**Background**

A company that runs airport terminals wants a wheeled guide robot: a self-driving touchscreen kiosk that answers passengers' questions and leads them to their gate. It will run the fleet itself and pay for every repair. About 100 robots a year are planned. Floors are hard, indoor and mopped wet, with people, bags, stairs and escalators close by.

**Goals**

- Lead at 1 m/s, climb ramps of 1:12 and cross floor joints 5 mm high.
- Turn round within a 750 mm circle.
- Run 8 hours at a mean load of 85 W, and recharge within 5 hours while switched on.
- Show a screen of at least 24 inches, with its whole touch area 500 to 1,300 mm above the floor.
- Let one technician change the battery or a computer with hand tools while the robot stands.

**Constraints**

- At most 600 mm long, 560 mm wide (staff gates) and 1,500 mm high; at most 70 kg.
- Stop from full speed within 0.5 m on a level floor, and hold on a 1:12 ramp without power.
- Detect stairs before reaching them.
- Stay upright under a push of a fifth of its weight, 1.1 m up, from any side.
- Use the existing floor charger for 25.6 V packs: 10 A, through two contacts one above the other, 87 and 113 mm above the floor, plus on top.
- Build cost under 8,000 euros, and tooling for the whole product under 60,000 euros.

The maker is a machine builder that assembles and tests in house. It has machining, welding and sheet-metal shops nearby, and buys mouldings, castings, formed and printed plastics, coatings and electronics from regional suppliers.

---

**What the terminal asks of the machine**

I plan for 60 kg, or 589 N.

- Ramp: 589 × sin 4.8° = 49 N. With 12 N of rolling drag and 30 N to accelerate at 0.5 m/s², the drive needs 91 N.
- Push: a fifth of the weight is 118 N, at 1.1 m.
- Energy: 85 W × 8 h = 680 Wh.

**Turning and gripping in a crowd**

1. *Two driven wheels near the middle, four casters.* With the drive at one end, about 90 mm in, a 535 mm robot would sweep a circle of some 890 mm. With the axle near the middle it sweeps about 650 mm.

2. *Hub motors.* Only about 62 mm lies between battery hoop and tyre on each side, too little for an in-line gearmotor. I buy 170 mm hub motors rated 5 N m, 12 N m peak. The ramp case asks 91 × 0.085 / 2 = 3.9 N m of each. At 750 degrees a second they give 1.11 m/s. Each has two 6202 bearings and a spring-applied 5 N m brake; together the brakes hold 10 / 0.085 = 118 N.

3. *Sprung drive wheels, rigid casters.* Sprung casters would let the tall body nod and tilt the lidar. Each wheel carrier slides on two 12 mm posts in linear ball bearings. Each spring gives 3.9 N/mm × 13 mm = 51 N. Two springs and about 35 N of wheel and carrier weight put 137 N on each tyre, nearly half the robot's weight in all. At the foot of a 1:12 ramp the wheels must drop about 6.5 mm; they have 10 mm each way.

4. *Casters in open bays.* The 50 mm casters hang from raised bridges, so the floor plate can lie 35 mm up. If the robot leans on two casters, each carries 295 N, up to 85 mm outside the bridge bolts. That is 25 N m on 116 mm³ at the countersunk holes, or 215 MPa. Hence S355, 4 mm thick.

**Standing up to a push**

5. *A narrow stance, with rollers behind.* Ballast doesn't help, since the required push grows with weight. Full compliance needs caster contacts 220 mm from the centre line. With 18 mm of trail and a 46 mm swing, the casters alone would be 568 mm wide, over the gate limit. I keep them at ±125 mm, inside the rounded base, which leaves a shortfall to be made good. Two rollers, 24 mm off the floor at the rear, catch a backward lean.

**Seeing through the waist**

6. *An open slot between base and body.* A lidar behind a window in the base front would see little more than half a circle. In the slot it sees about 260 degrees, until two steel channels block it. The 118 N push puts 106 N m on the deck, or 600 N a channel over bolts 176 mm apart. At 22 mm from bolt to web that is 13 N m on 320 mm³, about 41 MPa.

7. *Drops.* A depth camera in the waist watches the floor ahead. Six cliff sensors outside the casters are the last guard. In reverse, where only they and the sonars see, speed is held to 0.25 m/s.

**A skeleton that carries the skin**

8. *Sheet and slotted profile.* Load-bearing moulded shells would need costly tools, and a welded frame needs a jig and straightening. I use two 20 × 40 profiles, three crossbars and folded 2.5 mm side frames, which also set the screen's 12 degree recline. The screen is a 27-inch panel, upright, behind one oval glass.

9. *Vacuum-formed covers.* Injection moulds for metre-high shells would use up the tooling budget. Eight covers are formed from ABS, 3 mm thick, then routed and painted. This asks for draft, rounded edges and wide setting holes. Small shaped pieces are sintered in PA12, without tools.

**Power and stopping**

10. *A 30 Ah, 25.6 V lithium iron phosphate pack.* It holds 768 Wh; 25 Ah would last only 7.5 hours. On the dock, 10 A less the robot's 3.3 A refills it in 4.5 hours. An ideal diode keeps the contacts dead off the dock; an ordinary one at about 0.5 V would shed 5 W inside the closed base.

11. *Two-stage stop.* The button makes the motors brake at 1.8 m/s²; 0.8 s later the relays drop out and the spring brakes close. Loss of power closes them at once. A release switch on the rear panel lets staff push the robot.

**Making it at 100 a year**

- Floor plate, deck, bridges, channels, frames and trays: laser cut, folded where needed.
- Wheel carriers: milled, both bearing seats in one set-up. Posts: turned or ground shafting.
- Profiles: sawn, drilled and tapped.
- Bought: hub motors, casters, battery, servo driver, computers, display, glass, sensors, fans and switches.
- Two circuit boards: one for power, one for sensors and commands.

**Cables**

- Motor leads leave the axles in loose bows that take up the suspension travel.
- The loom rises behind the lidar through two grommets in 36 mm holes, then up the mast.

**Building from the floor up**

1. Fit caster bridges, battery tray, hoops, boards and posts to the floor plate.
2. Slide on the wheel carriers, then tighten the guide posts; add springs and deck.
3. Add channels, motor driver, base lid and step cover.
4. Bolt on the waist plate with its mast, then the rear panel.
5. Raise the lidar through the empty battery bay; slide in the battery and fit the breaker.
6. Fit computer tray, screen, top cap, rear shell, computers, front shell and back cover.
7. Slide on the skirt from the front and add the hatch.

**Getting at what wears**

- Battery: four skirt screws, the breaker's bracket and the front stop; the pack slides out forward.
- Computers: through an opening behind the back cover.
- Lidar: down into the battery bay.

**Check against the brief**

- Size: met as drawn, about 535 × 506 × 1,330 mm against 600 × 560 × 1,500; to be checked with anti-tip rollers and a pressure-sensitive edge added.
- Mass: 60 kg by estimate; to be weighed.
- Turning circle: met as drawn, about 650 mm of the 750 allowed; to be checked with the same additions.
- Speed: met, 1.11 m/s for the 1 m/s asked. Ramp: met on torque, 3.9 of 5 N m; at its foot the springs extend and both tyres together carry only about 173 N, so grip on a wet ramp is to be tested. Accelerating there takes a friction of up to 91 / 173 = 0.53, which a wet floor may not give, so a gentler start or more spring load must be worked out first.
- 5 mm joints: to be tested. Reversing is worst: the rear casters carry about 187 N and need 187 × 15 / 20 = 140 N. The tyres grip 0.6 × 274 = 164 N at first, and less as the springs extend; a slippery floor needs a run-up. From a standstill the friction needed is 140 / 274 = 0.51, so for wet floors I still have to work out larger rear casters or stronger springs.
- Stopping: 0.34 m by working, with a friction of 0.4; to be tested on wet floor.
- Holding without power: met by the brakes, 118 N against 49 N. At the ramp's foot the tyres need a friction of 49 / 173 = 0.28, to be tested wet.
- Running time: met at the stated load with a new pack, 768 / 85 = 9.0 h against 8. Below 680 / 768 = 89% of its capacity an aged pack falls short, so the point at which it is changed has to be set. Rated loads add up to 88 W before driving, so the real mean must be measured.
- Recharge: 4.5 h by working at a steady 10 A; to be tested, since the current tapers off at the end. Charger contacts: met, at 87 and 113 mm, plus on top.
- Screen: met, 27 inches against 24, touch area 570 to 1,156 mm up, within 500 to 1,300.
- Stairs: to be tested. The front cliff sensors lie only about 75 mm ahead of the casters' contacts, and braking from full speed takes 340 mm, so at speed everything hangs on the depth camera. A second forward sensor that sees drops from beyond that distance must be settled before release; a speed low enough for the cliff sensors alone would miss the 1 m/s asked.
- Push: **missed**. With the casters turned inward it tips sideways at about 589 × 0.107 / 1.1 = 57 N, against 118 N, and starts to rock on its springs at about 30 N. Forward it tips at 589 × 0.154 / 1.1 = 82 N, and backward the rollers catch only a lighter push than the brief's. Without low anti-tip rollers on every side it could fall on a passenger, so they must be added before release, with every line between neighbouring contact points more than 220 mm from the centre of mass, which shifts outward as the robot leans. Their reach and floor gap have to be worked out against ramps, gates and the turning circle.
- Service: to be tested. The skirt screws are reached from below, in about 29 mm of height.
- Build cost and tooling: not costed; both sums are due, against 8,000 and 60,000 euros, before tools are ordered.

Other trade-offs: there is no bumper, the charging input is still to be tested against a reversed charger, and the base lid and step cover come off only after the upper body. Without a bumper the robot could keep pushing against a passenger, so before release a pressure-sensitive edge must go round it where it sticks out furthest, and stop the motors at a touch. Its thickness and the anti-tip rollers' reach have to be worked out together within the 54 mm of width and 65 mm of length still free. The model doesn't have either of them yet: it has only the two rollers at the rear, and no pressure-sensitive edge.

design.py (build123d, millimetres) builds the pieces and their assembly, and ends with product, the parts list, where each made piece names the folder of its shop programs. Its other words: bodies: what moves as one, the first standing still; joins: how the copies of a body hold; joints: a tree, each at 0 in the pose drawn; stops: copies that meet at the end of a range; rolls: how it runs on the floor; springs: their two ends; cables: drawn only; order: each copy with the way it comes from, and how far; show: about six seconds of the product at work; along: threaded on before the wire is fixed; yearly: how many are made in a year; spec: the ratings, loads, sizes and flows of such a product; drives: what moves each axis. Part 1 of 3:

FILE: design.py
"""Airport guide robot: a touchscreen kiosk on a differential-drive base. +X is forward, +Y its left, +Z up."""
import math
from bisect import bisect_left
from functools import cache
from itertools import accumulate

from build123d import *


clearance = {3: 3.4, 4: 4.5, 5: 5.5, 6: 6.6, 10: 10.5}  # holes for screws
tap_drill = {3: 2.5, 4: 3.3, 5: 4.2, 6: 5, 10: 8.5}
clinch_hole = {4: 5.4, 6: 8.7}  # self-clinching nuts
captive_washer = {4: (12, 1), 6: (18, 1.6)}  # diameter, thickness
set_hole = 7  # for M4, where a cover is set to its gaps
wall = 3  # all formed covers
glue, paint_room = 0.2, 0.1
sides = (1, -1)  # left, right

# ---- Body skin
seam_x, seam_gap = -45, 0.6
body_bottom, shoulder, body_top = 338, 1100, 1330
body_rows = [  # z, half width, front, back, fullness of the front and of the back, before dome, face and scoop are taken off
    (300, 250, 230, -222, 3.4, 4.5), (338, 251, 229, -248, 3.4, 4.2), (420, 253, 227, -298, 3.4, 3.6), (500, 252, 239, -335, 3.4, 3.5),
    (620, 248, 285, -352, 3.2, 3.5), (800, 242, 324, -350, 2.9, 3.5), (1000, 234, 390, -328, 2.4, 3.5), (1150, 225, 442, -300, 2.1, 3.5),
    (1330, 218, 524, -280, 2.3, 3.5)]
dome_fullness, shell_draft, crease_r = 2.3, 1.3, 5
front_crease_inside, rear_crease_inside = 2.3, 2.5
seam_screw_x, seam_screw_z = -36, (350, 563, 801, 1102)
tab_w, tab_fin, tab_bolt, wing_w = 20, (12, 29), 21, 60  # the seam tabs, and the side frames' wings that carry them
cap_x, cap_half, cap_nose, cap_end, cap_rise = -53, 70, 57, (226, 1118), 40  # the cap's tip (y, z); its edge and grilles face up by cap_rise
grille_x, grille_at, grille_rings, grille_hole = -58, (176, 1255), ((0, 1), (9, 6), (18, 12), (27, 18)), 3
strip_z, strip_h, strip_end, strip_depth = 362, 12, 93, 8

# ---- Face: x across the robot, y up the slope, z out of the glass
recline = 12
face = Plane(origin=(132, 0, 863), x_dir=(0, 1, 0), z_dir=(math.cos(math.radians(recline)), 0, math.sin(math.radians(recline))))
oval = [(0, -451), (67, -446), (127, -417), (171, -367), (200, -302), (212, -225), (218, -110), (219, 0),
        (218, 110), (213, 225), (204, 312), (176, 382), (128, 433), (68, 461), (0, 468)]
lit_w, lit_h = 336, 598  # 27-inch panel, upright
glass_t, glass_gap, carrier_t = 3, 1, 3
tape_t, seal_t, air_gap = 1, 1.4, 0.3  # the seal is drawn free; the air gap lies between the glass and what looks through it
display_w, display_h, display_t, ear_t = 372, 632, 30, 2
carrier_face = glass_t + tape_t
display_back = carrier_face + carrier_t
eye_row, eye_d, mic_y, mic_slot = 379, 26, 72, (66, 12)
lens_row, lenses = 435, ((-24, 7), (-10, 14), (10, 14), (24, 7))
display_studs = [(u, s * (display_h / 2 + 9)) for s in sides for u in (-140, 0, 140)]
eye_ear, mic_ear, lens_ear = (0, 24), (0, 16), (39, 0)  # from a module's middle to its two studs
face_modules = [((0, eye_row), eye_ear), *[((s * mic_y, eye_row), mic_ear) for s in sides], ((0, lens_row), lens_ear)]
face_studs = display_studs + [(u + s * du, v + s * dv) for (u, v), (du, dv) in face_modules for s in sides]
display_side_screws, display_side_depth = (-260, 0, 260), 22

# ---- Back: the scoop's flat, which leans forward; x across, y up, z out to the rear
back_lean, scoop_r, ledge_z, ledge_slope = 2, 70, 428, 14
back = Plane(origin=(-196, 0, 860), x_dir=(0, -1, 0), z_dir=(-math.cos(math.radians(back_lean)), 0, math.sin(math.radians(back_lean))))
cover_depth = 48
cover_rim, cover_crown = (226, 198, -372, 408), (214, 186, -352, 378)  # half width at foot and head, foot, head
brow_row, brow_slope, brow_r = 340, 30, 40  # the lip at the cover's head
cover_posts = [(s * 150, v) for v in (-300, 200) for s in sides]
service_opening, service_row = (250, 310), -110
fans, fan_size, fan_pitch = [(s * 60, 118) for s in sides], 80, 71.5  # 80 mm fans
vent_w, vent_pitch, vent_lengths = 6, 9, (48, 64, 72, 74, 72, 64, 48)  # all inside a fan's bore
stop_hole, stop_pocket, stop_pocket_row = 22.25, (48, 56), 362  # 22 mm pilot device
lamp_z, lamp_d = 438, 22  # on the ledge
antennas = [(s * 110, 270) for s in sides]

# ---- Base covers. A plan is: x of its widest line, half width, front and its fullness, back and its fullness
skirt_z, crease_z, lid_z, lid_bevel = 32, 199, 207, 12
skirt_plan, skirt_back = (8, 236, 242, 3.2, -254, 2.4), -173
crease_plan, crease_back, base_corner = (18, 250, 246, 3.3, -250, 2.7), -179, 18
skirt_top, skirt_edge, skirt_rim = 195, 6, 7
nose_slope, nose_flat, nose_half, nose_rise, nose_gap = 40, 48, 130, 22, 0.4
nose = Plane(origin=(246, 0, 181), x_dir=(0, 1, 0), z_dir=(math.sin(math.radians(nose_slope)), 0, math.cos(math.radians(nose_slope))))
window_at, window, window_r = 22, (42, 22), 2.5
hatch_z, hatch, hatch_r = 125, (158, 72), 6
hatch_magnets, magnet_d, magnet_t = [(y, hatch_z + s * 24) for y in (0, -50) for s in sides], 6, 3
sonar_pitch, sonar_d, side_sonar = 22, 12, (-133, 135)
mouth_half, floor_front, floor_r, tongue, heel = 177, 220, 52, (202, 60), (-152, 10.5)  # where the skirt is open to pass the chassis
rib_z = 163  # the skirt's rib, just over the hatch
corner_cliff, cliff_slot = (168, 192), (12, 6)
step_x, step_half, step_top, step_rim, step_r = (-131, 186), 146, 243, 25, 14
step_notch, step_notch_x = (84, 4), -5
step_mid, step_length = sum(step_x) / 2, step_x[1] - step_x[0]
block_places = [((110, s * (step_half - step_rim)), s * 90) for s in sides] + [((step_x[0] + step_rim, s * 45), 180) for s in sides]
block_screw = 12

# ---- Waist
waist_top, waist_z, waist_step_z, bridge_z = 337, 272, 282, 244
waist_top_plan, waist_low_plan = (seam_x, 249, 227, 3.25, -246, 4.1), (seam_x, 241, 222, 3.25, -229, 4.1)
bridge_x, bridge_half = (-186, -112), 166
recess_x, recess_half, recess_notch = 170, 158, (146, 141)
band_slot_at, band_slot = (202.5, 162, 299), (20, 4)
intake, intakes = (100, 6), [(x, s * 62) for s in sides for x in range(58, 119, 12)]
insert_z, insert_front, insert_half, insert_r = (281, 294, 315, 336), 227, 150, 36
insert_chin, insert_brow = 12, 4
waist_sonar, waist_eye_z, depth_slot = (63, 306), 324, (70, 8)
insert_screws = [(162, s * 70) for s in sides]
pillar_x, pillar_y, pillar_z, panel_t = (-220, -188), (152, 184), (38, 281), 2
roller_at, roller_d, roller_w = (-227, 168, 44), 40, 16
roller_screws = (132, 148)
contact_z, contact_pitch, contact, contact_block = 100, 26, (90, 10, 8), (130, 56, 10)
contact_chamfer, contact_screw_y, contact_block_screw_y = 1, 30, 56
limiter_d, limiter_length, limiter_head, limiter_proud = 7, 6, (10, 1), 0.2  # the brass sleeves between the leads' lugs and the contacts
dock_eye_z, power_switch_at, release_at, switch_hole = 170, (95, 170), (-95, 170), (19.2, 12.9)
rear_sonar, rear_cliff = (110, 135), (105, 60)

# ---- Chassis
plate_z, plate_t, deck_t = skirt_z + wall, 6, 6
plate_top, deck_top = plate_z + plate_t, lid_z - wall
deck_z = deck_top - deck_t
deck_x, deck_half = (-164, 185), 175
plate_half, plate_tail = mouth_half - 2, [(-204, 176), (-150, 194), (-128, 194)]  # only the tail's horns are wider than the skirt's mouth
post_d, post_length, post_thread = 14, deck_z - plate_top, 16
posts = [(x, s * 105) for x in (88, -80) for s in sides]
skirt_screws = [(x, s * y) for x, y in ((214, 48), (-139, 186)) for s in sides]
tail_screws, back_screws = ([(x, s * y) for s in sides] for x, y in ((-196, 22), (-192, 56)))
back_x, back_z, back_foot, lead_notch = -175, 52, (-201, 70), (96, 16)
back_flange, back_toe, back_gap = 16, 6, 0.5
loom_at, loom_d = (-68, 0), 36
lidar_x, lidar_pitch, lidar_well, lidar_plate, lidar_ear = 128, 44, (72, 62), (64, 96), 40
support_x, support_y, support_flange, support_t = (-92, 28), 112, 38, 4
foot_bolts, head_bolts = ([(x, s * 88) for s in sides for x in (support_x[0] + inset, support_x[1] - inset)] for inset in (11, 28))

# ---- Drive wheels and suspension
axle_x, track, wheel_d, wheel_w = -5, 300, 170, 44
axle_z, axle_d, axle_flat = wheel_d / 2, 15, 6
carrier, carrier_r, carrier_y, carrier_z = (124, 32, 33.5), 6, track / 2 - 47, 57
guide_pitch, guide_d, bush_d, bush_length, bush_lip = 90, 12, 21, 57, (13, 3)  # LM12LUU linear bearings, each on a lip of the carrier
spigot, spigot_play, spigot_float = (9, 5), 0.03, 9.4  # the front post is located; the rear one floats until the carrier has set the pitch
clamp, clamp_pitch, clamp_thread = (52, 32, 10), 34, 14
travel, buffer = 10, (18, 6)
seat_d, seat_t, spring_d, spring_wire, spring_coils, spring_free = 26, 3, 24, 2.5, 10, 88
bush_z = carrier_z + bush_lip[1]
bush_top = bush_z + bush_length
spring_z = bush_top + seat_t
spring_length, sleeve_length = deck_z - seat_t - spring_z, (deck_z - bush_top - travel - buffer[1]) / 2
guides = [(axle_x + t * guide_pitch / 2, s * carrier_y) for s in sides for t in sides]

# ---- Casters
caster_x, caster_y, caster_d, caster_trail, caster_h = (172, -140), 125, 50, 18, 65
casters = [(x, s * caster_y) for x in caster_x for s in sides]
caster_stem, caster_room, wheel_room = (10, 20), 48, (160, 50)
bridge_w, bridge_t, bridge_riser, bridge_bolt = 62, 4, 73, (10, 58)
bridge_top = plate_top + bridge_t

# ---- Battery and electronics in the base
battery, battery_x, sheet_t, pad, pad_gap = (208, 120, 128), 48, 2, (70, 20, 4), 3
strap_x, strap_w, strap_t, strap_foot = (-30, 76), 30, 2.5, 20
strap_leg = battery[1] / 2 + pad_gap + strap_t  # from the battery's middle to the outside of a leg
strap_screws = [(x, s * (strap_leg + 12)) for x in strap_x for s in sides]
battery_stop, stop_screw = (28, 80, 30), (18, 18)
driver, driver_at, driver_flange, driver_screws = (31, 94, 86), (104, -126, 130), 116, (32, 51)
driver_plug_h, driver_plugs = 18, {"right motor": (16, -30), "left motor": (16, -14), "brakes": (16, 2), "supply": (16, 18), "CAN": (16, 33)}  # left and up from its middle
hanger_y = driver_at[1] - 14
hanger_screws = [(driver_at[0] + 14, hanger_y + s * 14) for s in sides]
bracket_x, bracket_screws, cliff_at = 226, [(213, s * 26) for s in sides], (66, 58)
cliff_size, breaker_hole, breaker_depth = (16, 22, 9), (37, 22), 32
board_x, board_t, board_holes, board_spacers = caster_x[1], 1.6, (24, 52), (45, 35)
power_board, power_board_shift, power_board_props, control_board = (96, 170), 20, [(56, s * 78) for s in sides], (60, 116)
power_board_z = bridge_top + board_spacers[0]
control_board_z = power_board_z + board_t + board_spacers[1]

# ---- Upper frame
waist_plate_z, waist_plate_t = waist_step_z + wall, 5
mast_z, mast_top = waist_plate_z + waist_plate_t, 1170
mast_x, mast_y, frame_t = -70, display_w / 2 - 10, 2.5  # 20 x 40 slotted profile, slot 6
mast_back, mast_thread = mast_x - 20, 16
wing_x = mast_back - 2 * frame_t
crossbars = (500, 830, 1130)
foot_screws = [(x, s * (display_w / 2 + 15)) for s in sides for x in (-70, 15, 100)]
tray_front_screws, tray_rear_screws = [(100, s * 168) for s in sides], [(-150, s * 190) for s in sides]
panel_screws = [(-203, y) for y in (-110, 0, 110)]
shelf_z, shelf_screws, pod_screw_z = (582, 1038), (620, 1000), 1152
computers, computer_ears = (690, 870), (78, 25)
socket_pitch, socket_height = 16, 14

UP, DOWN = (Align.CENTER, Align.CENTER, Align.MIN), (Align.CENTER, Align.CENTER, Align.MAX)


# ======== Shapes that several pieces share
def between(rows, z):
    """The row at height z, on curves through the rows that never overshoot them."""
    k = max(0, min(len(rows) - 2, sum(r[0] <= z for r in rows) - 1))
    rate = lambda j, i: (rows[j + 1][i] - rows[j][i]) / (rows[j + 1][0] - rows[j][0])

    def slope(j, i):
        p, q = rate(max(j - 1, 0), i), rate(min(j, len(rows) - 2), i)
        return 2 * p * q / (p + q) if p * q > 0 else 0

    h = rows[k + 1][0] - rows[k][0]
    t = (z - rows[k][0]) / h
    return [(1 + 2 * t) * (1 - t) ** 2 * rows[k][i] + t * (1 - t) ** 2 * h * slope(k, i) + t * t * (3 - 2 * t) * rows[k + 1][i] + t * t * (t - 1) * h * slope(k + 1, i)
            for i in range(1, len(rows[0]))]


def squircle(angle, n):
    """A point on a unit superellipse: n = 2 is a circle, 4 nearly a square."""
    c, s = math.cos(math.radians(angle)), math.sin(math.radians(angle))
    r = (abs(c) ** n + abs(s) ** n) ** (-1 / n)
    return r * c, r * s


def skin_point(level, angle, side):
    """A point of the body. Level is z up to the shoulder, then goes on by 3 for each degree of the dome. Side: 1 front shell, -1 rear shell, 0 across the seam."""
    narrowing, rise = squircle(max(level - shoulder, 0) / 3, dome_fullness)
    rise *= body_top - shoulder
    half, front, rear, full_front, full_back = between(body_rows, min(level, shoulder) + rise)
    ahead = side > 0 if side else math.cos(math.radians(angle)) > 0
    c, s = squircle(angle, full_front if ahead else full_back)
    x = c * narrowing * (front - seam_x if ahead else seam_x - rear)
    lean = 1 - math.tan(math.radians(shell_draft)) * (x * side if side else x * x / (abs(x) + 60)) / 240
    return Vector(seam_x + x, s * narrowing * half * lean, min(level, shoulder) + rise * lean)


def skin_spot(level, angle, side, depth=0):
    """The point that lies depth under the skin, and the skin's normal there."""
    across = skin_point(level, angle + 1, side) - skin_point(level, angle - 1, side)
    up = skin_point(level + 3, angle, side) - skin_point(level - 3, angle, side)
    normal = across.cross(up).normalized()
    return skin_point(level, angle, side) - normal * depth, normal


@cache
def skin(side, depth=0, lowest=308):
    """The body as one lofted solid, depth under its outside; a half runs a little past the seam."""
    angles = [a + 90 - 90 * side for a in range(-105, 106, 7)] if side else range(0, 360, 10)
    fine, count = range(lowest, 1365), 60 if side else 16
    run = list(accumulate(sum((skin_point(z + 1, a, side) - skin_point(z, a, side)).length for a in angles[::5]) for z in fine))
    levels = [fine[bisect_left(run, run[-2] * k / count)] for k in range(count + 1)]  # even steps, or the loft would ripple
    sections = []
    for level in levels:
        level_off = depth * max(shoulder - level, 0) / (shoulder - levels[0])  # keeps the room's lowest section level
        points = [skin_spot(level + level_off * skin_spot(level, a, side)[1].Z, a, side, depth)[0] for a in angles]
        if level in (levels[0], levels[-1]):
            a, b, c = points[0], points[len(points) // 3], points[2 * len(points) // 3]
            end = Plane(origin=a, z_dir=(b - a).cross(c - a))
            points = [p.project_to_plane(end) for p in points]
        curve = Edge.make_spline(points, periodic=not side, parameters=list(range(len(points) + (not side))))
        sections.append(Wire([curve, Edge.make_line(points[-1], points[0])] if side else [curve]))
    return Solid.make_loft(sections)


def oval_face(grow=0):
    """The outline of the glass, grown all round."""
    points = [Vector(p) for p in oval + [(-x, y) for x, y in oval[-2:0:-1]]]
    curve = Edge.make_spline(points, periodic=True)
    if grow:
        curve = Edge.make_spline([curve @ (k / 48) + (curve % (k / 48)).cross(Vector(0, 0, grow)) for k in range(48)], periodic=True)
    return Face(Wire([curve]))


def crown_plane(side, x, y, z):
    """A plane at one side of the dome that faces out and up."""
    return Plane(origin=(x, side * y, z), x_dir=(-side, 0, 0), z_dir=(0, side * math.cos(math.radians(cap_rise)), math.sin(math.radians(cap_rise))))


@cache
def saddle(grow):
    """The room of the top cap: a round-ended band across the crown."""
    with BuildPart() as band:
        with BuildSketch(crown_plane(1, cap_x, *cap_end)), Locations((0, cap_nose)):
            Ellipse(cap_half + grow, cap_nose + grow)
            Rectangle(2 * (cap_half + grow), 320, align=(Align.CENTER, Align.MIN))
        extrude(amount=150, both=True)
        split(bisect_by=Plane.XZ, keep=Keep.BOTTOM)
        mirror(about=Plane.XZ)
    return band.part


@cache
def scoop(depth=0):
    """What is hollowed out of the back: a flat that sweeps out into a ledge."""
    top, foot = back.from_local_coords((0, 600, 0)), back.from_local_coords((0, ledge_z - back.origin.Z, 0))
    tip = foot + Vector(-250, 0, -250 * math.tan(math.radians(ledge_slope)))
    with BuildPart() as cut:
        with BuildSketch(Plane.XZ) as profile:
            Polygon((top.X, top.Z), (tip.X, top.Z), (tip.X, tip.Z), (foot.X, foot.Z), align=None)
            fillet(profile.vertices().sort_by(Axis.Y)[1], scoop_r)
            if depth:
                offset(amount=depth)
        extrude(amount=300, both=True)
    return cut.part


@cache
def shell_form(side, depth=0):
    """The solid that a body shell is formed to, before it is trimmed."""
    hollow = scoop(depth)
    with BuildPart() as form:
        add(skin(side, depth))
        split(bisect_by=Plane.YZ.offset(seam_x + side * (seam_gap / 2 - depth / 4)), keep=Keep.TOP if side > 0 else Keep.BOTTOM)
        if side > 0:
            split(bisect_by=face.offset(-depth), keep=Keep.BOTTOM)
            if depth:
                fillet(form.faces().filter_by(face).edges(), front_crease_inside)
        else:
            add(hollow, mode=Mode.SUBTRACT)
            flank = form.faces().filter_by(GeomType.BSPLINE).sort_by(SortBy.AREA)[-1]
            flats = [f for f in form.faces() if f != flank and abs(f.center().X - seam_x) > 30 and f.center().Z > body_bottom]
            fillet([e for f in flats for e in f.edges() if e in flank.edges()], rear_crease_inside if depth else crease_r)
    return form.part


@cache
def seam_screws():
    """A plane on the skin at each side screw, z outward."""
    planes = []
    for z in seam_screw_z:
        for side in (-1, 1):
            reach = between(body_rows, z)[1] - seam_x
            spot, normal = skin_spot(z, side * math.degrees(math.acos((seam_screw_x - seam_x) / reach)), 1)
            planes.append(Plane(origin=spot, x_dir=normal.cross(Vector(0, 0, side)), z_dir=normal))
    return planes


def sunk_head(m):
    """The countersink's diameter for ISO 10642."""
    return round(2.24 * m + 0.2, 1)


@cache
def sunk_hole(m, depth, rim=0):
    """The room of a countersunk screw; in a curved face it has an upright rim."""
    head, bore = sunk_head(m) / 2, clearance[m] / 2
    return turned([(0, 25), (0, -depth), (bore, -depth), (bore, bore - head), (head - rim, -rim), (head - rim, 25)])


def plan_face(plan, inset=0, cut=None):
    """A plan outline, inset all round; with cut, its back is flat there and has round corners."""
    middle, half, front, full_front, rear, full_back = plan

    def point(angle):
        ahead = math.cos(math.radians(angle)) > 0
        c, s = squircle(angle, full_front if ahead else full_back)
        return Vector(middle + c * (front - middle if ahead else middle - rear), s * half)

    points = [point(a) + Vector(0, 0, inset).cross((point(a + 1) - point(a - 1)).normalized()) for a in range(-180, 180, 6)]
    if cut is None:  # in six lengths
        way = lambda k: (points[(k + 1) % 60] - points[k - 1]) / 2
        return Face(Wire([Edge.make_spline((points * 2)[k:k + 11], [way(k), way((k + 10) % 60)], parameters=list(range(11)), scale=False) for k in range(0, 60, 10)]))
    outline = Face(Wire([Edge.make_spline(points, periodic=True, parameters=list(range(61)))])).split(Plane.YZ.offset(cut + inset)).face()
    return outline.fillet_2d(base_corner - inset, outline.vertices())


def blend(low, high, share):
    return [a + (b - a) * share for a, b in zip(low, high)]


def folded(line, t):
    """The section of a sheet of thickness t, bent along this middle line with an inside radius of t."""
    points = [Vector(p) for p in line]
    ways = [(b - a).normalized() for a, b in zip(points, points[1:])]
    mitres = [Vector(0, 0, t / 2).cross(a + b) / (1 + a.dot(b)) for a, b in zip(ways[:1] + ways, ways + ways[-1:])]
    section = Face(Wire.make_polygon([p - m for p, m in zip(points, mitres)] + [p + m for p, m in zip(points, mitres)][::-1]))
    for p, m, a, b in zip(points[1:], mitres[1:], ways, ways[1:]):
        inward = m if a.cross(b).Z > 0 else -m
        for corner, radius in ((p + inward, t), (p - inward, 2 * t)):
            section = section.fillet_2d(radius, [section.vertices().sort_by_distance(corner)[0]])
    return section


def at(point, axis=(0, 0, 1), across=None):
    """A place whose z points along the axis."""
    return Plane(origin=tuple(point), x_dir=across, z_dir=tuple(axis)).location


def flat(points, z, up=1):
    return [at((x, y, z), (0, 0, up), (1, 0, 0)) for x, y in points]


def on(plane, points, depth=0):
    return [plane.location * Pos(u, v, -depth) for u, v in points]


def square(x, y, dx, dy):
    return [(x + s * dx, y + t * dy) for s in sides for t in sides]


def holes(places, d, depth=None):
    """Holes at these places: through, or blind from the place down its z."""
    with Locations(*places):
        if depth:
            Cylinder(d / 2, depth, align=DOWN, mode=Mode.SUBTRACT)
        else:
            Hole(d / 2)


def tapped(places, m, depth):
    """Blind threads, with the drilled hole and its point beneath."""
    core, drilled = tap_drill[m] / 2, depth + 4
    with Locations(*places):
        add(turned([(0, 0), (0, -drilled - 0.6 * core), (core, -drilled), (core, -depth), (m / 2, -depth), (m / 2, 0)]), mode=Mode.SUBTRACT)


def turned(profile):
    """A solid of revolution about z, from (radius, z) corners."""
    return Solid.revolve(Face(Wire.make_polygon([(r, 0, z) for r, z in profile])), 360, Axis.Z)


def ring(inner, outer, z0, z1):
    return turned([(inner / 2, z0), (outer / 2, z0), (outer / 2, z1), (inner / 2, z1)])


# ======== Body covers
glass_mouth = Plane(origin=face.offset(-glass_t / 2).origin + (3.5, 0, 0), x_dir=face.x_dir, z_dir=face.z_dir)


def make_front_shell():
    with BuildPart() as shell:
        add(shell_form(1))
        split(bisect_by=Plane.XY.offset(body_bottom))
        add(shell_form(1, wall), mode=Mode.SUBTRACT)
        with Locations(*seam_screws()):
            add(sunk_hole(3, 20, 0.05), mode=Mode.SUBTRACT)
        with BuildSketch(glass_mouth):
            add(oval_face(glass_gap))
        extrude(amount=wall + 3, dir=(-1, 0, 0), mode=Mode.SUBTRACT)
        add(saddle(seam_gap / 2), mode=Mode.SUBTRACT)
        with Locations(at((strip_end, 0, strip_z), (1, 0, 0), (0, 1, 0))):
            Box(600, strip_h + glue, 200, align=UP, mode=Mode.SUBTRACT)
    return shell.part


fan_screws = [p for u, v in fans for p in square(u, v, fan_pitch / 2, fan_pitch / 2)]


def rear_shell_openings():
    """Service opening, air ways to the fans and the stop button's pocket"""
    with BuildSketch() as openings:
        with Locations((0, service_row)):
            RectangleRounded(*service_opening, 20)
        with Locations(*fans):
            Circle(fan_size / 2 - 2)
        with Locations((0, stop_pocket_row)):
            RectangleRounded(*stop_pocket, 12)
    return openings.sketch


@cache
def lamp_place():
    """In the middle of the ledge's hollow, z outward."""
    spot, normal = max(scoop().find_intersection_points(Axis((0, 0, lamp_z), (1, 0, 0))), key=lambda hit: hit[0].X)
    return at(spot, -normal, (0, 1, 0))


def make_rear_shell():
    openings, lamp = rear_shell_openings(), lamp_place()
    with BuildPart() as shell:
        add(shell_form(-1))
        split(bisect_by=Plane.XY.offset(body_bottom))
        add(shell_form(-1, wall), mode=Mode.SUBTRACT)
        add(saddle(seam_gap / 2), mode=Mode.SUBTRACT)
        with BuildSketch(back.offset(1)):
            add(openings)
            with Locations(*cover_posts):
                Circle(set_hole / 2)
        extrude(amount=-wall - 2, mode=Mode.SUBTRACT)
        holes([lamp * Pos(0, 0, 2)], lamp_d, wall + 4)
    return shell.part


grille = [(r * math.cos(2 * math.pi * k / n), r * math.sin(2 * math.pi * k / n)) for r, n in grille_rings for k in range(n)]
dome_from = 1070


def make_top_cap():
    with BuildPart() as cap:
        add(skin(0, 0, dome_from))
        add(saddle(-seam_gap / 2), mode=Mode.INTERSECT)
        add(skin(0, wall, dome_from), mode=Mode.SUBTRACT)
        holes([p for s in sides for p in on(crown_plane(s, grille_x, *grille_at), grille, -10)], grille_hole, 25)
    return cap.part


def cover_outline(sizes, inset):
    foot_half, head_half, foot, head = sizes
    with BuildSketch() as outline:
        Polygon((-foot_half, foot), (foot_half, foot), (head_half, head), (-head_half, head), align=None)
        fillet(outline.vertices().group_by(Axis.Y)[-1], head_half - 24)
        fillet(outline.vertices().group_by(Axis.Y)[0], 60)
        if inset:
            offset(amount=-inset)
    return outline.sketch


@cache
def back_cover_form(depth=0):
    """In the back's own frame: the rim on z = 0."""
    past = cover_depth / 2  # the flanks run on past the crown, for the brow
    low, high = blend(cover_rim, cover_crown, -depth / cover_depth), blend(cover_rim, cover_crown, 1 + past / cover_depth)
    steep = math.hypot(1, (cover_rim[3] - cover_crown[3]) / cover_depth) - 1.04  # the sloping head needs more inset for the same wall
    outlines = [cover_outline([*s[:3], s[3] - depth * steep], depth * 1.04) for s in (low, high)]
    with BuildPart() as form:
        for outline, z in zip(outlines, (-depth, cover_depth + past)):
            with BuildSketch(Plane.XY.offset(z)):
                add(outline)
        loft(ruled=True)
        with BuildSketch(Plane.YZ) as crown:
            rise = 100 * math.tan(math.radians(brow_slope))
            Polygon((-400, cover_depth), (brow_row, cover_depth), (brow_row + 100, cover_depth + rise), (-400, cover_depth + rise), align=None)
            fillet(crown.vertices().sort_by_distance((brow_row, cover_depth))[0], brow_r)
            if depth:
                offset(amount=depth)
        extrude(amount=250, both=True, mode=Mode.SUBTRACT)
        rim = form.faces().sort_by(Axis.Z)[0]
        flanks = [f for f in form.faces() if f != rim and any(e in rim.edges() for e in f.edges())]
        fillet([e for f in form.faces() if f != rim and f not in flanks for e in f.edges() if any(e in g.edges() for g in flanks)], 10 - depth)
    return form.part


def vent_slots():
    with BuildSketch() as slots:
        for k, length in enumerate(vent_lengths):
            with Locations(*[(u, v + (k - len(vent_lengths) // 2) * vent_pitch) for u, v in fans]):
                SlotOverall(length, vent_w)
    return slots.sketch


stop_place = at((0, (cover_rim[3] + cover_crown[3]) / 2 + 1.25, cover_depth / 2 - 2), (0, cover_depth, cover_rim[3] - cover_crown[3]), (1, 0, 0))


def make_back_cover():
    """The fans lie against its inside, so that all their air leaves by the slots."""
    slots = vent_slots()
    with BuildPart() as cover:
        add(back_cover_form())
        split(bisect_by=Plane.XY.offset(paint_room))
        add(back_cover_form(wall), mode=Mode.SUBTRACT)
        with BuildSketch(Plane.XY.offset(cover_depth)):
            add(slots)
            with Locations(*cover_posts, *fan_screws):
                Circle(clearance[4] / 2)
        extrude(amount=-wall, mode=Mode.SUBTRACT)
        holes([stop_place * Pos(0, 0, 1)], stop_hole, wall + 3)
    return cover.part


skin_fall = math.tan(math.radians(shell_draft))
fin_face = Plane(origin=(wing_x - seam_screw_x + wall * skin_fall, 0, 0), x_dir=(0, 1, 0), z_dir=(1, 0, skin_fall))  # in a seam tab's frame
fin_bolt = fin_face.location * Pos(0, -tab_bolt)


def make_seam_tab():
    """Bonded in the rear shell; its fin is screwed to a side frame, and its nose laps under the front shell and takes a side screw. Origin: under that screw"""
    seam, (thick, deep) = seam_x - seam_screw_x, tab_fin
    under = lambda run: (seam - run, -glue / 2 - 2 * skin_fall * run - (run / 82) ** 2)  # the rear shell's inside
    fin = lambda depth, behind=0: tuple(fin_face.from_local_coords((0, -depth, -behind)))[::2]
    with BuildPart() as tab:
        with BuildSketch(Plane.XZ):
            Polygon((8, -8), (8, -1), (6, 0), (seam + 2, 0), under(0), under(30), under(seam - fin(0, thick)[0]), fin(deep, thick), fin(deep), fin(10), align=None)
        extrude(amount=tab_w / 2, both=True)
        holes([Pos()], 4, 10)
        holes([fin_bolt], 5, thick + 1)
    return tab.part


@cache
def tab_places():
    return [p.offset(-wall).location for p in seam_screws()]


@cache
def wing_bolts():
    """(y, z) of the screws that hold the seam tabs to the side frames."""
    return [tuple((p * fin_bolt).position)[1:] for p in tab_places()]


def strip_band(outer, inner, end, height):
    """A band that follows the chin, from outer to inner under the skin."""
    curves = [[skin_spot(strip_z, a, 1, depth)[0] for a in range(-75, 76, 5)] for depth in (outer, inner)]
    with BuildPart() as band:
        with BuildSketch():
            with BuildLine():
                a, b = (Spline([(p.X, p.Y) for p in curve]) for curve in curves)
                Line(a @ 0, b @ 0), Line(a @ 1, b @ 1)
            make_face()
            split(bisect_by=Plane.YZ.offset(end))
        extrude(amount=height / 2, both=True)
    return band.part


def make_light_diffuser():
    return strip_band(0, strip_depth, strip_end + glue / 2, strip_h)


def led_strip():
    return strip_band(strip_depth + 0.1, strip_depth + 1.5, strip_end + 8, 10)


def make_left_speaker_pod():
    """Bonded under the cap's grille; it holds a speaker, and stands on the upright"""
    mouth = crown_plane(1, grille_x, *grille_at)
    with BuildPart() as pod:
        with Locations((mast_x, mast_y, mast_top)):
            Box(40, 18, 56, align=UP)
        with Locations((mast_back - 2.5, mast_y, pod_screw_z - 10)):
            Box(5, 18, 50, align=UP)
        with Locations(mouth):
            add(ring(0, 74, -20, 10))
            add(ring(0, 60, -20, 12), mode=Mode.SUBTRACT)
            add(ring(0, 68, -60, -20), mode=Mode.SUBTRACT)
        add(skin(0, wall + glue, dome_from), mode=Mode.INTERSECT)
        holes([at((mast_back, mast_y, pod_screw_z), (1, 0, 0))], clearance[5], 6)
    return pod.part


def make_right_speaker_pod():
    left = make_left_speaker_pod()
    with BuildPart() as pod:
        mirror(left, about=Plane.XZ)
    return pod.part


# ======== Waist
def block(bottom, top, z0, z1, grow):
    """A tapered block between two (x0, x1, y0, y1) rectangles, grown all round, so that its edges are round."""
    with BuildPart() as solid:
        ConvexPolyhedron([(x, y, z) for sizes, z in ((bottom, z0), (top, z1)) for x in sizes[:2] for y in sizes[2:]], align=Align.NONE)
        offset(amount=grow)
    return solid.part


def recess_outline(grow):
    """The bay for the sensor insert, between the band's round ends."""
    with BuildSketch() as outline:
        half = [(recess_x, recess_half), (200, recess_half), (208, recess_half + 40), (300, recess_half + 40)]
        Polygon(*[(x, -y) for x, y in half], *half[::-1], align=None)
        fillet(outline.vertices().group_by(Axis.X)[0], 8)
        fillet([v for v in outline.vertices() if abs(v.X - 200) < 0.1], 14)
        offset(amount=grow)
    return outline.sketch


@cache
def waist_form(depth=0, top=waist_top):
    r, low = 4, 200  # the radius of its hollow edges; a level beneath it
    recess = recess_outline(2 + depth)
    with BuildPart() as form:
        loft([Pos(0, 0, z) * plan_face(blend(waist_low_plan, waist_top_plan, (z - bridge_z) / (waist_top - bridge_z)), depth) for z in (bridge_z + depth, top + depth)], ruled=True)
        front, rear, side = bridge_x[1] + r, bridge_x[0] - r, bridge_half + r
        add(block((front - 4, 300, -300, 300), (front, 300, -300, 300), low, waist_z - r, r + depth), mode=Mode.SUBTRACT)
        add(block((-300, rear + 4, -300, 300), (-300, rear, -300, 300), low, waist_step_z - r, r + depth), mode=Mode.SUBTRACT)
        step = block((-310, front + 66, side - 4, 310), (-310, front - 12, side, 310), low, waist_step_z - r, r + depth)
        add([step, step.mirror(Plane.XZ)], mode=Mode.SUBTRACT)
        with BuildSketch(Plane.XY.offset(bridge_z)):
            add(recess)
        extrude(amount=120, taper=2, mode=Mode.SUBTRACT)
    return form.part


def waist_openings():
    with BuildSketch() as openings:
        with Locations((sum(support_x) / 2, 0)):
            RectangleRounded(support_x[1] - support_x[0] + 10, 2 * support_y + 10, 9)
        with Locations((recess_notch[0] + 50, 0)):
            RectangleRounded(100, 2 * recess_notch[1], 9)
    return openings.sketch


def make_waist_band():
    openings = waist_openings()
    with BuildPart() as band:
        add(waist_form())
        add(waist_form(wall), mode=Mode.SUBTRACT)
        with BuildSketch(Plane.XY.offset(waist_z - 1)):
            add(openings)
            with Locations(*tray_front_screws, *tray_rear_screws, *panel_screws):
                Circle(clearance[4] / 2)
            with Locations(*intakes):
                SlotOverall(*intake, rotation=90)
        extrude(amount=waist_top - waist_z + 2, mode=Mode.SUBTRACT)
        with Locations(*[(band_slot_at[0], s * band_slot_at[1], band_slot_at[2]) for s in sides]):
            Cylinder(band_slot[0] / 2, band_slot[1], mode=Mode.SUBTRACT)
    return band.part


FORWARD, REARWARD, ACROSS = (1, 0, 0), (-1, 0, 0), (0, 1, 0)
waist_sonar_places = [at((insert_front, s * waist_sonar[0], waist_sonar[1]), FORWARD, ACROSS) for s in sides]
waist_eye_place = at((insert_front - 2, 0, waist_eye_z), FORWARD, ACROSS)
depth_camera_place = at((insert_front - insert_chin / 2, 0, (insert_z[0] + insert_z[1]) / 2), (insert_z[1] - insert_z[0], 0, -insert_chin), ACROSS)


def sonar_eyes(places):
    return [p * Pos(s * sonar_pitch / 2, 0, 2) for p in places for s in sides]


def make_sensor_insert():
    def storeys(rows):
        for z, inset in rows:
            with BuildSketch(Plane.XY.offset(z)) as outline, Locations((insert_front - 100, 0)):
                RectangleRounded(200 - 2 * inset, 2 * (insert_half - inset), insert_r - inset)
            yield outline.sketch.face()

    outside = list(storeys(zip(insert_z, (insert_chin, 0, 0, insert_brow))))
    inside = list(storeys(zip((waist_plate_z, insert_z[1] + 1, insert_z[2], insert_z[3] + 1), (insert_chin, wall, wall, insert_brow + wall))))
    with BuildPart() as insert:
        loft(outside, ruled=True)
        loft(inside, ruled=True, mode=Mode.SUBTRACT)
        split(bisect_by=Plane.YZ.offset(recess_x + 4))
        with Locations((recess_notch[0] + 4, 0, insert_z[0])):  # the tongue under the waist plate
            Box(30, 200, waist_plate_z - insert_z[0], align=(Align.MIN, Align.CENTER, Align.MIN))
        holes(sonar_eyes(waist_sonar_places) + [waist_eye_place * Pos(0, 0, 4)], sonar_d, 10)
        with BuildSketch(Plane(depth_camera_place).offset(1)):
            SlotOverall(*depth_slot)
        extrude(amount=-wall - 2, mode=Mode.SUBTRACT)
        with Locations(depth_camera_place * Pos(0, 0, -2.5)):
            Box(78 + 2 * glue, 13 + 2 * glue, 20, align=DOWN, mode=Mode.SUBTRACT)
        with Locations(*flat(insert_screws, insert_z[0], -1)):
            add(sunk_hole(4, 6), mode=Mode.SUBTRACT)
    return insert.part


def rear_places(points, x=pillar_x[0], way=REARWARD):
    return [at((x, y, z), way, ACROSS) for y, z in points]


contact_rows = [contact_z + s * contact_pitch / 2 for s in sides]
contact_screws = [(s * contact_screw_y, z) for z in contact_rows for s in sides]
contact_block_screws = [(s * contact_block_screw_y, contact_z) for s in sides]
roller_holes = [(s * y, roller_at[2]) for s in sides for y in roller_screws]
dock_eye_screws = [(s * 16, dock_eye_z) for s in sides]
rear_sonar_places = rear_places([(s * rear_sonar[0], rear_sonar[1]) for s in sides], pillar_x[0] + panel_t - wall - 1)
rear_cliff_screws = square(0, rear_cliff[1], rear_cliff[0], 7)


def make_rear_panel():
    """The two pillars behind the base, and the wall between them."""
    t, (x0, x1), (y0, y1) = panel_t, pillar_x, pillar_y
    half = [(x1 - t / 2, y0), (x1 - t / 2, y1 - t / 2), (x0 + t / 2, y1 - t / 2)]
    with BuildPart() as panel:
        with BuildSketch(Plane.XY.offset(pillar_z[0])):
            add(folded(half + [(x, -y) for x, y in half[::-1]], t))
        extrude(amount=pillar_z[1] - pillar_z[0])
        with Locations((x0, 0, pillar_z[1])):
            Box(3 * t, 2 * y0 - 8, 12, mode=Mode.SUBTRACT)
        with BuildSketch(Plane.XZ):
            add(folded([(x0 + t / 2, pillar_z[1] - 20), (x0 + t / 2, waist_step_z - t / 2), (x1 - 4, waist_step_z - t / 2)], t))
        extrude(amount=y0 - 7, both=True)
        with BuildSketch(Plane.XZ):
            add(folded([(x0 + t / 2, pillar_z[0] + 20), (x0 + t / 2, plate_z - t / 2), (x1, plate_z - t / 2)], t))
        extrude(amount=36, both=True)
        with Locations(*[(roller_at[0], s * (roller_at[1] + 10), roller_at[2]) for s in sides]):
            Box(roller_d + 8, roller_w + 26, roller_d + 8, mode=Mode.SUBTRACT)
        with Locations((roller_at[0] + roller_d / 2, 0, plate_top + 1)):  # the pillars' feet clear the bottom plate
            Box(roller_d, 2 * y1, 6, align=(Align.MIN, Align.CENTER, Align.MAX), mode=Mode.SUBTRACT)
        holes(flat(panel_screws, waist_step_z), clinch_hole[4], t)
        holes(rear_places(roller_holes + contact_block_screws) + flat(tail_screws, plate_z), clearance[4], t)
        holes(rear_places(dock_eye_screws + rear_cliff_screws), clearance[3], t)
        holes(rear_places([(0, dock_eye_z)]) + sonar_eyes(rear_sonar_places), sonar_d, 8)
        with BuildSketch(Plane.YZ.offset(x0)):  # room round the live screws, and the switches' cut-outs
            with Locations((0, contact_z)):
                RectangleRounded(2 * contact_screw_y + 22, contact_pitch + 20, 5)
            with Locations(power_switch_at, release_at):
                Rectangle(*switch_hole)
        extrude(amount=t, mode=Mode.SUBTRACT)
    return panel.part


def make_contact_block():
    """Origin: the middle of its back. The sleeves stand proud of the slots' floors, so that the screws clamp metal only"""
    rows = [(0, s * contact_pitch / 2) for s in sides]
    with BuildPart() as holder:
        with BuildSketch():
            RectangleRounded(*contact_block[:2], 10)
        extrude(amount=contact_block[2])
        chamfer(holder.faces().sort_by(Axis.Z)[-1].edges(), 3)
        with BuildSketch(Plane.XY.offset(limiter_length - limiter_proud)), Locations(*rows):
            SlotOverall(contact[0] + 0.6, contact[1] + 0.6)
        extrude(amount=contact_block[2], mode=Mode.SUBTRACT)
        holes(square(0, 0, contact_screw_y, contact_pitch / 2), limiter_d)
        holes(flat([(s * contact_block_screw_y, 0) for s in sides], 0, -1), 5, 8)
    return holder.part


def make_charging_contact():
    with BuildPart() as bar:
        with BuildSketch():
            SlotOverall(*contact[:2])
        extrude(amount=contact[2])
        chamfer(bar.faces().sort_by(Axis.Z)[-1].edges(), contact_chamfer)
        holes([(s * contact_screw_y, 0) for s in sides], 4)
    return bar.part


# ======== Base covers
def nose_profile(depth):
    """The dip in the base's front edge, seen along its slope."""
    half = [(nose_flat, 0), (nose_half, nose_rise), (nose_half, 80)]
    with BuildSketch(Plane(origin=nose.origin, x_dir=ACROSS, z_dir=-nose.y_dir)) as profile:
        Polygon(*half, *[(-u, v) for u, v in half[::-1]], align=None)
        fillet(profile.vertices().group_by(Axis.Y)[0], 120)
        if depth:
            offset(amount=depth)
    return profile.sketch


@cache
def nose_room(depth=0):
    return Solid.extrude(Pos(nose.y_dir * -70) * nose_profile(depth).face(), nose.y_dir * 140)


def skirt_face(z, inset=0):
    *plan, cut = blend((*skirt_plan, skirt_back), (*crease_plan, crease_back), (z - skirt_z) / (crease_z - skirt_z))
    return Pos(0, 0, z) * plan_face(plan, inset, cut)


@cache
def skirt_form(depth=0):
    with BuildPart() as form:
        loft([skirt_face(skirt_z + depth, depth), skirt_face(crease_z + depth, depth)], ruled=True)
        fillet(form.faces().sort_by(Axis.Z)[0].edges(), skirt_edge - depth)
    return form.part


@cache
def side_sonar_places():
    """On the skirt at each side, z outward and x upward."""
    x, z = side_sonar
    places = []
    for s in sides:
        spot, normal = max(skirt_form().find_intersection_points(Axis((x, 0, z), (0, s, 0))), key=lambda hit: s * hit[0].Y)
        places.append(at(spot, normal, normal.cross(Vector(0, 0, 1)).cross(normal)))
    return places


def skirt_mouth():
    """The floor and the back are cut away as far as the chassis reaches"""
    with BuildSketch() as mouth:
        with Locations((floor_front, 0)):
            RectangleRounded(500, 2 * mouth_half, floor_r, align=(Align.MAX, Align.CENTER))
        with Locations((tongue[0], 0)):
            Rectangle(40, 2 * tongue[1], align=(Align.MIN, Align.CENTER), mode=Mode.SUBTRACT)
        fillet([v for v in mouth.vertices() if abs(abs(v.Y) - tongue[1]) < 0.1], 8.5)
    return mouth.sketch


corner_cliffs = [(corner_cliff[0], s * corner_cliff[1]) for s in sides]


def cliff_slots():
    """The cliff sensors look down through these"""
    with BuildSketch() as slots:
        with Locations(*[(bracket_x + 3, s * cliff_at[0]) for s in sides]):
            SlotOverall(18, 8, rotation=90)
        with Locations(*corner_cliffs):
            SlotOverall(*cliff_slot)
    return slots.sketch


def rim_dip():
    """Seen from the front, just under the edge of the lid's nose."""
    slope = math.cos(math.radians(nose_slope))
    low = nose.origin.Z - wall / slope - nose_gap
    half = [(nose_flat, low), (nose_half, low + nose_rise / slope + wall)]
    with BuildSketch(Plane.YZ.offset(bracket_x)) as dip:
        Polygon(*half, *[(-y, z) for y, z in half[::-1]], align=None)
        fillet(dip.vertices().group_by(Axis.Y)[0], 80)
    return dip.sketch


hatch_plane = Plane(origin=(bracket_x, 0, hatch_z), x_dir=ACROSS, z_dir=FORWARD)


def make_skirt():
    """Open at the back: with four screws undone at its lower edge, it slides off forward while the robot stands."""
    mouth, slots, dip = skirt_mouth(), cliff_slots(), rim_dip()
    with BuildPart() as skirt:
        add(skirt_form())
        split(bisect_by=Plane.XY.offset(skirt_top), keep=Keep.BOTTOM)
        add(skirt_form(wall), mode=Mode.SUBTRACT)
        split(bisect_by=Plane.YZ.offset(crease_back + 1))  # a square land to lie on
        extrude(dip, 30, dir=FORWARD, mode=Mode.SUBTRACT)
        with BuildSketch(Plane.XY.offset(skirt_z - 1)):
            add([mouth, slots])
            with Locations(*skirt_screws):
                Circle(clearance[4] / 2)
        extrude(amount=wall + 2, mode=Mode.SUBTRACT)
        with Locations((heel[0], 0, skirt_z)):
            Box(40, 2 * mouth_half, skirt_top, align=(Align.MAX, Align.CENTER, Align.MIN), mode=Mode.SUBTRACT)
            Box(40, 2 * skirt_plan[1], heel[1], align=(Align.MAX, Align.CENTER, Align.MIN), mode=Mode.SUBTRACT)
        with BuildSketch(hatch_plane):
            RectangleRounded(*hatch, hatch_r)
        extrude(amount=30, mode=Mode.SUBTRACT)
        holes(sonar_eyes(side_sonar_places()), sonar_d, 8)
    return skirt.part


def make_skirt_rib():
    """Bonded inside the skirt, it stiffens the free upper wall; its ends bear on the base back"""
    with BuildPart() as rib:
        with BuildSketch(Plane.XY.offset(rib_z)):
            add(Pos(0, 0, -rib_z) * skirt_face(rib_z, wall + glue / 2))
            with Locations((floor_front, 0)):
                RectangleRounded(500, 2 * mouth_half, floor_r, align=(Align.MAX, Align.CENTER), mode=Mode.SUBTRACT)
        extrude(amount=wall)
    return rib.part


def make_base_back():
    """Closes the skirt's mouth, behind the rear panel; the notch is for that panel's leads. Its side flanges are toed in to lead the skirt on"""
    t = frame_t
    corner = Vector(back_x - t / 2, mouth_half - back_gap - t / 2)
    half = [corner + Vector(back_flange, 0).rotate(Axis.Z, -back_toe), corner]
    with BuildPart() as sheet:
        with BuildSketch(Plane.XZ):
            add(folded([(back_foot[0], plate_top + t / 2), (back_x - t / 2, plate_top + t / 2), (back_x - t / 2, back_z + 10)], t))
        extrude(amount=back_foot[1], both=True)
        with BuildSketch(Plane.XY.offset(back_z)):
            add(folded(half + [(p.X, -p.Y) for p in half[::-1]], t))
        extrude(amount=skirt_top - back_z)
        with BuildSketch(Plane.YZ.offset(back_x)), Locations((0, skirt_top)):
            RectangleRounded(lead_notch[0], 2 * lead_notch[1], 6)
        extrude(amount=-t, mode=Mode.SUBTRACT)
        holes(flat(back_screws, plate_top + t), clearance[4], t)
    return sheet.part


def make_hatch():
    """It lies flush in the skirt, on four magnets. Pressed at its left end, it rocks on the middle pair and its right end stands out."""
    magnets = rear_places(hatch_magnets, bracket_x)
    with BuildPart() as door:
        with BuildSketch(hatch_plane):
            RectangleRounded(hatch[0] - 1.2, hatch[1] - 1.2, hatch_r - 0.6)
        extrude(amount=30)
        add(skirt_form(), mode=Mode.INTERSECT)
        add(skirt_form(wall), mode=Mode.SUBTRACT)
        with Locations(*magnets):
            Cylinder(magnet_d / 2 + 2, 16.5, align=DOWN)
        holes(magnets, magnet_d + glue, magnet_t)
    return door.part


@cache
def lid_form(depth=0):
    """The bevel runs on past the outline to which the lid is trimmed."""
    run, low, dip = lid_bevel / (lid_z - crease_z), 166, nose_room(depth)
    with BuildPart() as form:
        loft([Pos(0, 0, z) * plan_face(crease_plan, (z - crease_z) * run + depth * math.hypot(1, run), crease_back) for z in (low, lid_z - depth)], ruled=True)
        add(dip, mode=Mode.SUBTRACT)
    return form.part


lid_opening = (step_length - 2 * step_rim - 6, 2 * (step_half - step_rim) - 6, 5)

def make_base_lid():
    dip = nose_room()
    with BuildPart() as lid:
        loft([Pos(0, 0, z) * plan_face(crease_plan, inset, crease_back) for z, inset in ((170, 0), (crease_z, 0), (lid_z, lid_bevel))], ruled=True)
        add(dip, mode=Mode.SUBTRACT)
        add(lid_form(wall), mode=Mode.SUBTRACT)
        with BuildSketch(Plane.XY.offset(lid_z)), Locations((step_mid, 0)):
            RectangleRounded(*lid_opening)
        extrude(amount=-wall, mode=Mode.SUBTRACT)
        with BuildSketch(nose), Locations((0, window_at)):
            RectangleRounded(*window, window_r)
        extrude(amount=-wall, mode=Mode.SUBTRACT)
    return lid.part


def make_base_window():
    with BuildPart() as pane:
        with BuildSketch():
            RectangleRounded(window[0] - 2 * glue, window[1] - 2 * glue, window_r)
        extrude(amount=-wall)
    return pane.part


@cache
def step_form(depth=0):
    with BuildPart() as form:
        with BuildSketch(Plane.XY.offset(lid_z)), Locations((step_mid, 0)):
            RectangleRounded(step_length - 2 * depth, 2 * (step_half - depth), step_r - depth)
        extrude(amount=step_top - lid_z - depth, taper=2)
        fillet(form.faces().sort_by(Axis.Z)[-1].edges(), 4 - depth / 3)
    return form.part


step_window = (step_length - 2 * step_rim, 2 * (step_half - step_rim), 8)


def make_step_cover():
    with BuildPart() as cover:
        add(step_form())
        split(bisect_by=Plane.XY.offset(lid_z + paint_room))
        add(step_form(wall), mode=Mode.SUBTRACT)
        with BuildSketch(Plane.XY.offset(step_top)), Locations((step_mid, 0)):
            RectangleRounded(*step_window)
        extrude(amount=-wall, mode=Mode.SUBTRACT)
        with Locations((step_notch_x, 0, lid_z)):
            Box(step_notch[0], 2 * step_half + 10, step_notch[1], align=UP, mode=Mode.SUBTRACT)
    return cover.part


def make_cover_block():
    """Bonded under the step cover's rim; its screw draws cover and lid down on the deck. Origin: on the deck under the window's edge"""
    top = step_top - wall - deck_top
    with BuildPart() as foot:
        with BuildSketch(Plane.XZ):
            Polygon((-20, 0), (-4, 0), (-4, wall), (18, wall), (18, top), (2, top), (2, top - 4), (10, top - 4), (10, 8), (-4, 8), (-6, 4), (-20, 4), align=None)
        extrude(amount=9, both=True)
        holes([(-block_screw, 0)], clearance[4])
    return foot.part


block_locations = [Location((*p, deck_top), turn) for p, turn in block_places]
block_screws = [tuple((p * Pos(-block_screw, 0)).position)[:2] for p in block_locations]


# ======== Chassis
bridge_bolts = [p for x in caster_x for p in square(x, 0, *bridge_bolt)]
board_posts, prop_posts = square(board_x, 0, *board_holes), [(board_x + u, v) for u, v in power_board_props]
lidar_plate_screws = [(lidar_x, s * lidar_ear) for s in sides]
lidar_screws = square(lidar_x, 0, lidar_pitch / 2, lidar_pitch / 2)
battery_stops = [Location((battery_x + battery[0] / 2, 0, bridge_top)), Location((battery_x - battery[0] / 2 - pad_gap, 0, bridge_top), 180)]
stop_screws = [tuple((p * Pos(stop_screw[0], s * stop_screw[1])).position)[:2] for p in battery_stops for s in sides]


def make_bottom_plate():
    """Open outward at the drive wheels. Its tail carries the rear panel's foot and the skirt's ends."""
    with BuildPart() as plate:
        with BuildSketch(Plane.XY.offset(plate_z)):
            add(plan_face(skirt_plan, skirt_rim, skirt_back))
            Rectangle(600, 2 * plate_half, mode=Mode.INTERSECT)
            with Locations(*[(axle_x + wheel_room[0] / 2, s * ((track - wheel_room[1]) / 2 + 65)) for s in sides]):
                RectangleRounded(300, 130, 5, align=(Align.MAX, Align.CENTER), mode=Mode.SUBTRACT)
            with BuildSketch() as tail:
                Polygon(*[(x, -y) for x, y in plate_tail], *plate_tail[::-1], align=None)
                fillet(tail.vertices(), 5)
            with Locations(*casters[2:]):
                Circle(caster_room, mode=Mode.SUBTRACT)
            for x, y in casters[:2]:
                with Locations(Location((x, y), math.copysign(38, y)) * Pos(40, 0)):
                    SlotCenterToCenter(80, 2 * caster_room, mode=Mode.SUBTRACT)
            with Locations(*[(bracket_x + 12, s * cliff_at[0]) for s in sides]):
                RectangleRounded(28, 20, 4, mode=Mode.SUBTRACT)
        extrude(amount=plate_t)
        holes(posts + board_posts + prop_posts, clearance[6])
        for places, d in ((guides[::2], spigot[0]), (guides[1::2], spigot_float)):
            with Locations(*flat(places, plate_top)):
                CounterSinkHole(d / 2, spigot[0] / 2 + 0.5, counter_sink_angle=90)
        holes(bridge_bolts + strap_screws + stop_screws + skirt_screws + tail_screws + back_screws + bracket_screws, 4)
    return plate.part


def make_caster_bridge():
    """Its raised wings carry two casters. The battery slides over the front one, and the boards stand on the rear one."""
    low, high = plate_top + bridge_t / 2, caster_h + bridge_t / 2
    half = [(bridge_riser, low), (bridge_riser, high), (caster_y + 20, high)]
    with BuildPart() as bridge:
        with BuildSketch(Plane.YZ):
            add(folded([(-y, z) for y, z in half[::-1]] + half, bridge_t))
        extrude(amount=bridge_w / 2, both=True)
        with Locations(*flat(square(0, 0, *bridge_bolt), bridge_top)):
            add(sunk_hole(4, bridge_t), mode=Mode.SUBTRACT)
        holes([(0, s * caster_y) for s in sides], clearance[caster_stem[0]])
        holes([(x - caster_x[0], y) for x, y in stop_screws[:2]], clearance[4])
        holes(square(0, 0, *board_holes), 3)
    return bridge.part


def make_deck_post():
    with BuildPart() as post:
        Cylinder(post_d / 2, post_length, align=UP)
        chamfer(post.edges().filter_by(GeomType.CIRCLE), 0.5)
        tapped([Pos(0, 0, post_length), Rot(180, 0, 0)], 6, post_thread)
    return post.part


def make_guide_post():
    """Of hardened shafting, sold ground to h6. Origin: on its shoulder, which stands on the bottom plate."""
    with BuildPart() as post:
        Cylinder(guide_d / 2, post_length, align=UP)
        Cylinder((spigot[0] - spigot_play) / 2, spigot[1], align=DOWN)
        ends = post.edges().filter_by(GeomType.CIRCLE).sort_by(Axis.Z)
        chamfer([ends[0], ends[-1]], 0.5)
        tapped([Pos(0, 0, post_length), Pos(0, 0, -spigot[1]) * Rot(180, 0, 0)], 6, post_thread)
    return post.part


def make_deck():
    with BuildPart() as deck:
        with BuildSketch(Plane.XY.offset(deck_z)):
            with Locations((sum(deck_x) / 2, 0)):
                RectangleRounded(deck_x[1] - deck_x[0], 2 * deck_half, 70)
            with Locations(loom_at):
                Circle(loom_d / 2, mode=Mode.SUBTRACT)
            with Locations((lidar_x - 4, 0)):
                RectangleRounded(*lidar_well, 5, mode=Mode.SUBTRACT)
        extrude(amount=deck_t)
        with Locations(*flat(posts + guides, deck_top)):
            add(sunk_hole(6, deck_t), mode=Mode.SUBTRACT)
        holes(foot_bolts, clinch_hole[6])
        holes(block_screws + hanger_screws + lidar_plate_screws, 4)
    return deck.part


def make_lidar_plate():
    """It holds the lidar up through the deck; with the battery out, both come down into its bay."""
    with BuildPart() as plate:
        with BuildSketch(Plane.XY.offset(deck_z)), Locations((lidar_x, 0)):
            RectangleRounded(*lidar_plate, 8)
        extrude(amount=-frame_t)
        holes(flat(lidar_screws, deck_z), clearance[3])
        holes(flat(lidar_plate_screws, deck_z), clearance[4])
    return plate.part


def make_body_support():
    """One of two channels that carry the body; origin under the outside of its web."""
    t, height = support_t, waist_plate_z - deck_top
    with BuildPart() as channel:
        with BuildSketch(Plane.YZ):
            add(folded([(-support_flange, t / 2), (-t / 2, t / 2), (-t / 2, height - t / 2), (-support_flange, height - t / 2)], t))
        extrude(amount=(support_x[1] - support_x[0]) / 2, both=True)
        feet, heads = ([(x - sum(support_x) / 2, y - support_y) for x, y in bolts[:2]] for bolts in (foot_bolts, head_bolts))
        holes(flat(feet, t), clearance[6], t)
        holes(flat(feet, height), 11, t)  # the bolts and their key pass through
        holes(flat(heads, height), clinch_hole[6], t)
    return channel.part


# ======== Suspension
def make_wheel_carrier():
    """Origin: the middle of its underside. The axle drops into the slot, flat up, and stands 0.5 proud for the clamp."""
    length, width, height = carrier
    with BuildPart() as slider:
        with BuildSketch():
            RectangleRounded(length, width, carrier_r)
        extrude(amount=height)
        with BuildSketch(Plane.XZ), Locations((0, axle_z - carrier_z + 10)):
            SlotCenterToCenter(20, axle_d, rotation=90)
        extrude(amount=width, both=True, mode=Mode.SUBTRACT)
        seats = [(s * guide_pitch / 2, 0) for s in sides]
        holes(seats, bush_lip[0])
        holes(flat(seats, height), bush_d, height - bush_lip[1])
        chamfer([e for e in slider.faces().filter_by(Axis.Z).group_by(Axis.Z)[-1].edges().filter_by(GeomType.CIRCLE) if e.is_closed], 0.5)
        tapped(flat([(s * clamp_pitch / 2, 0) for s in sides], height), 6, clamp_thread)
    return slider.part


def make_axle_clamp():
    with BuildPart() as bar:
        with BuildSketch():
            RectangleRounded(*clamp[:2], 6)
        extrude(amount=clamp[2])
        holes([(s * clamp_pitch / 2, 0) for s in sides], clearance[6])
    return bar.part


sleeve_bore = 12.5
sleeve_profile = [(buffer[0] - 1, 0), (buffer[0], 0.5), (buffer[0], sleeve_length - seat_t), (seat_d, sleeve_length - seat_t), (seat_d, sleeve_length)]  # diameter, z


def make_spring_sleeve():
    """One at each end of a spring: they seat and guide it, and end the wheel's rise on a rubber washer between them."""
    bore, top = sleeve_bore, sleeve_length
    with BuildPart() as sleeve:
        with BuildSketch(Plane.XZ):
            Polygon(*[(d / 2, z) for d, z in sleeve_profile + [(bore + 1, top), (bore, top - 0.5), (bore, 0.5), (bore + 1, 0)]], align=None)
        revolve(axis=Axis.Z)
    return sleeve.part


def make_spring():
    with BuildPart() as coil:
        Cylinder(spring_d / 2, spring_length, align=UP)
        Hole(spring_d / 2 - spring_wire)
    return coil.part


def make_stop_washer():
    with BuildPart() as washer:
        Cylinder(buffer[0] / 2, buffer[1], align=UP)
        Hole(guide_d / 2 + 0.2)
    return washer.part


# ======== Battery and breaker mounts
driver_holes = square(*driver_at[1:], *driver_screws)
cliff_screws = [(s * cliff_at[0], cliff_at[1] + t * 7) for s in sides for t in sides]


def make_battery_tray():
    """Level with the front bridge, so that the battery slides out forward."""
    x0, x1 = caster_x[1] + bridge_w / 2 + 4, caster_x[0] - bridge_w / 2 - 1
    with BuildPart() as tray:
        with BuildSketch(Plane.XY.offset(plate_top)):
            with Locations(((x0 + x1) / 2, 0)):
                RectangleRounded(x1 - x0, 2 * strap_leg, 3)
            with Locations(*[(x, 0) for x in (*strap_x, prop_posts[0][0])]):
                RectangleRounded(strap_w, 2 * (strap_leg + strap_foot), 3)
            with Locations((sum(strap_x) / 2, 0)):
                RectangleRounded(150, 80, 12, mode=Mode.SUBTRACT)
        extrude(amount=bridge_t)
        holes(strap_screws + stop_screws[2:], clearance[4])
        holes(prop_posts, 3)
    return tray.part


def make_battery_strap():
    """One of two hoops through which the battery slides, between three foam pads. Origin: on the tray, under its middle."""
    t, leg = strap_t, strap_leg - strap_t / 2
    half = [(leg, battery[2] + pad_gap + t / 2), (leg, t / 2), (strap_leg + strap_foot, t / 2)]
    with BuildPart() as strap:
        with BuildSketch(Plane.YZ):
            add(folded([(-y, z) for y, z in half[::-1]] + half, t))
        extrude(amount=strap_w / 2, both=True)
        holes([(0, y) for _, y in strap_screws[:2]], clearance[4])
    return strap.part


def make_battery_stop():
    """The front one presses the battery against the pad on the rear one."""
    t, (foot, width, height) = strap_t, battery_stop
    with BuildPart() as stop:
        with BuildSketch(Plane.XZ):
            add(folded([(t / 2, height), (t / 2, t / 2), (foot, t / 2)], t))
        extrude(amount=width / 2, both=True)
        holes([(stop_screw[0], s * stop_screw[1]) for s in sides], clearance[4])
    return stop.part


def make_battery_pad():
    """Drawn free; the battery squeezes it by a quarter."""
    with BuildPart() as foam:
        with BuildSketch():
            RectangleRounded(*pad[:2], 4)
        extrude(amount=pad[2])
    return foam.part


def make_driver_hanger():
    """Hangs the motor driver from the deck."""
    t, (x, y, z) = frame_t, driver_at
    with BuildPart() as hanger:
        with BuildSketch(Plane.XZ.offset(-hanger_y)):
            add(folded([(x - t / 2, z), (x - t / 2, deck_z - t / 2), (x + 22, deck_z - t / 2)], t))
        extrude(amount=24, both=True)
        with BuildSketch(Plane.YZ.offset(x)), Locations((y, z)):
            RectangleRounded(driver[1], driver_flange + 2, 4)
        extrude(amount=-t)
        holes(rear_places(driver_holes, x, FORWARD), 4, t)
        holes(flat(hanger_screws, deck_z), clearance[4], t)
    return hanger.part


def make_hatch_bracket():
    """Steel, for the hatch's magnets; it carries the main breaker and the cliff sensors."""
    t = sheet_t
    with BuildPart() as bracket:
        with BuildSketch(Plane.XZ):
            add(folded([(bracket_x - 21, plate_top + t / 2), (bracket_x - t / 2, plate_top + t / 2), (bracket_x - t / 2, hatch_z)], t))
        extrude(amount=32, both=True)
        with BuildSketch(Plane.YZ.offset(bracket_x - t)), Locations((0, 101)):
            RectangleRounded(148, 112, 4)
        extrude(amount=t)
        with BuildSketch(Plane.YZ.offset(bracket_x - t)), Locations((0, hatch_z)):
            Rectangle(*breaker_hole)
        extrude(amount=t, mode=Mode.SUBTRACT)
        holes(flat(bracket_screws, plate_top + t), clearance[4], t)
        holes(rear_places(cliff_screws, bracket_x, FORWARD), clearance[3], t)
    return bracket.part
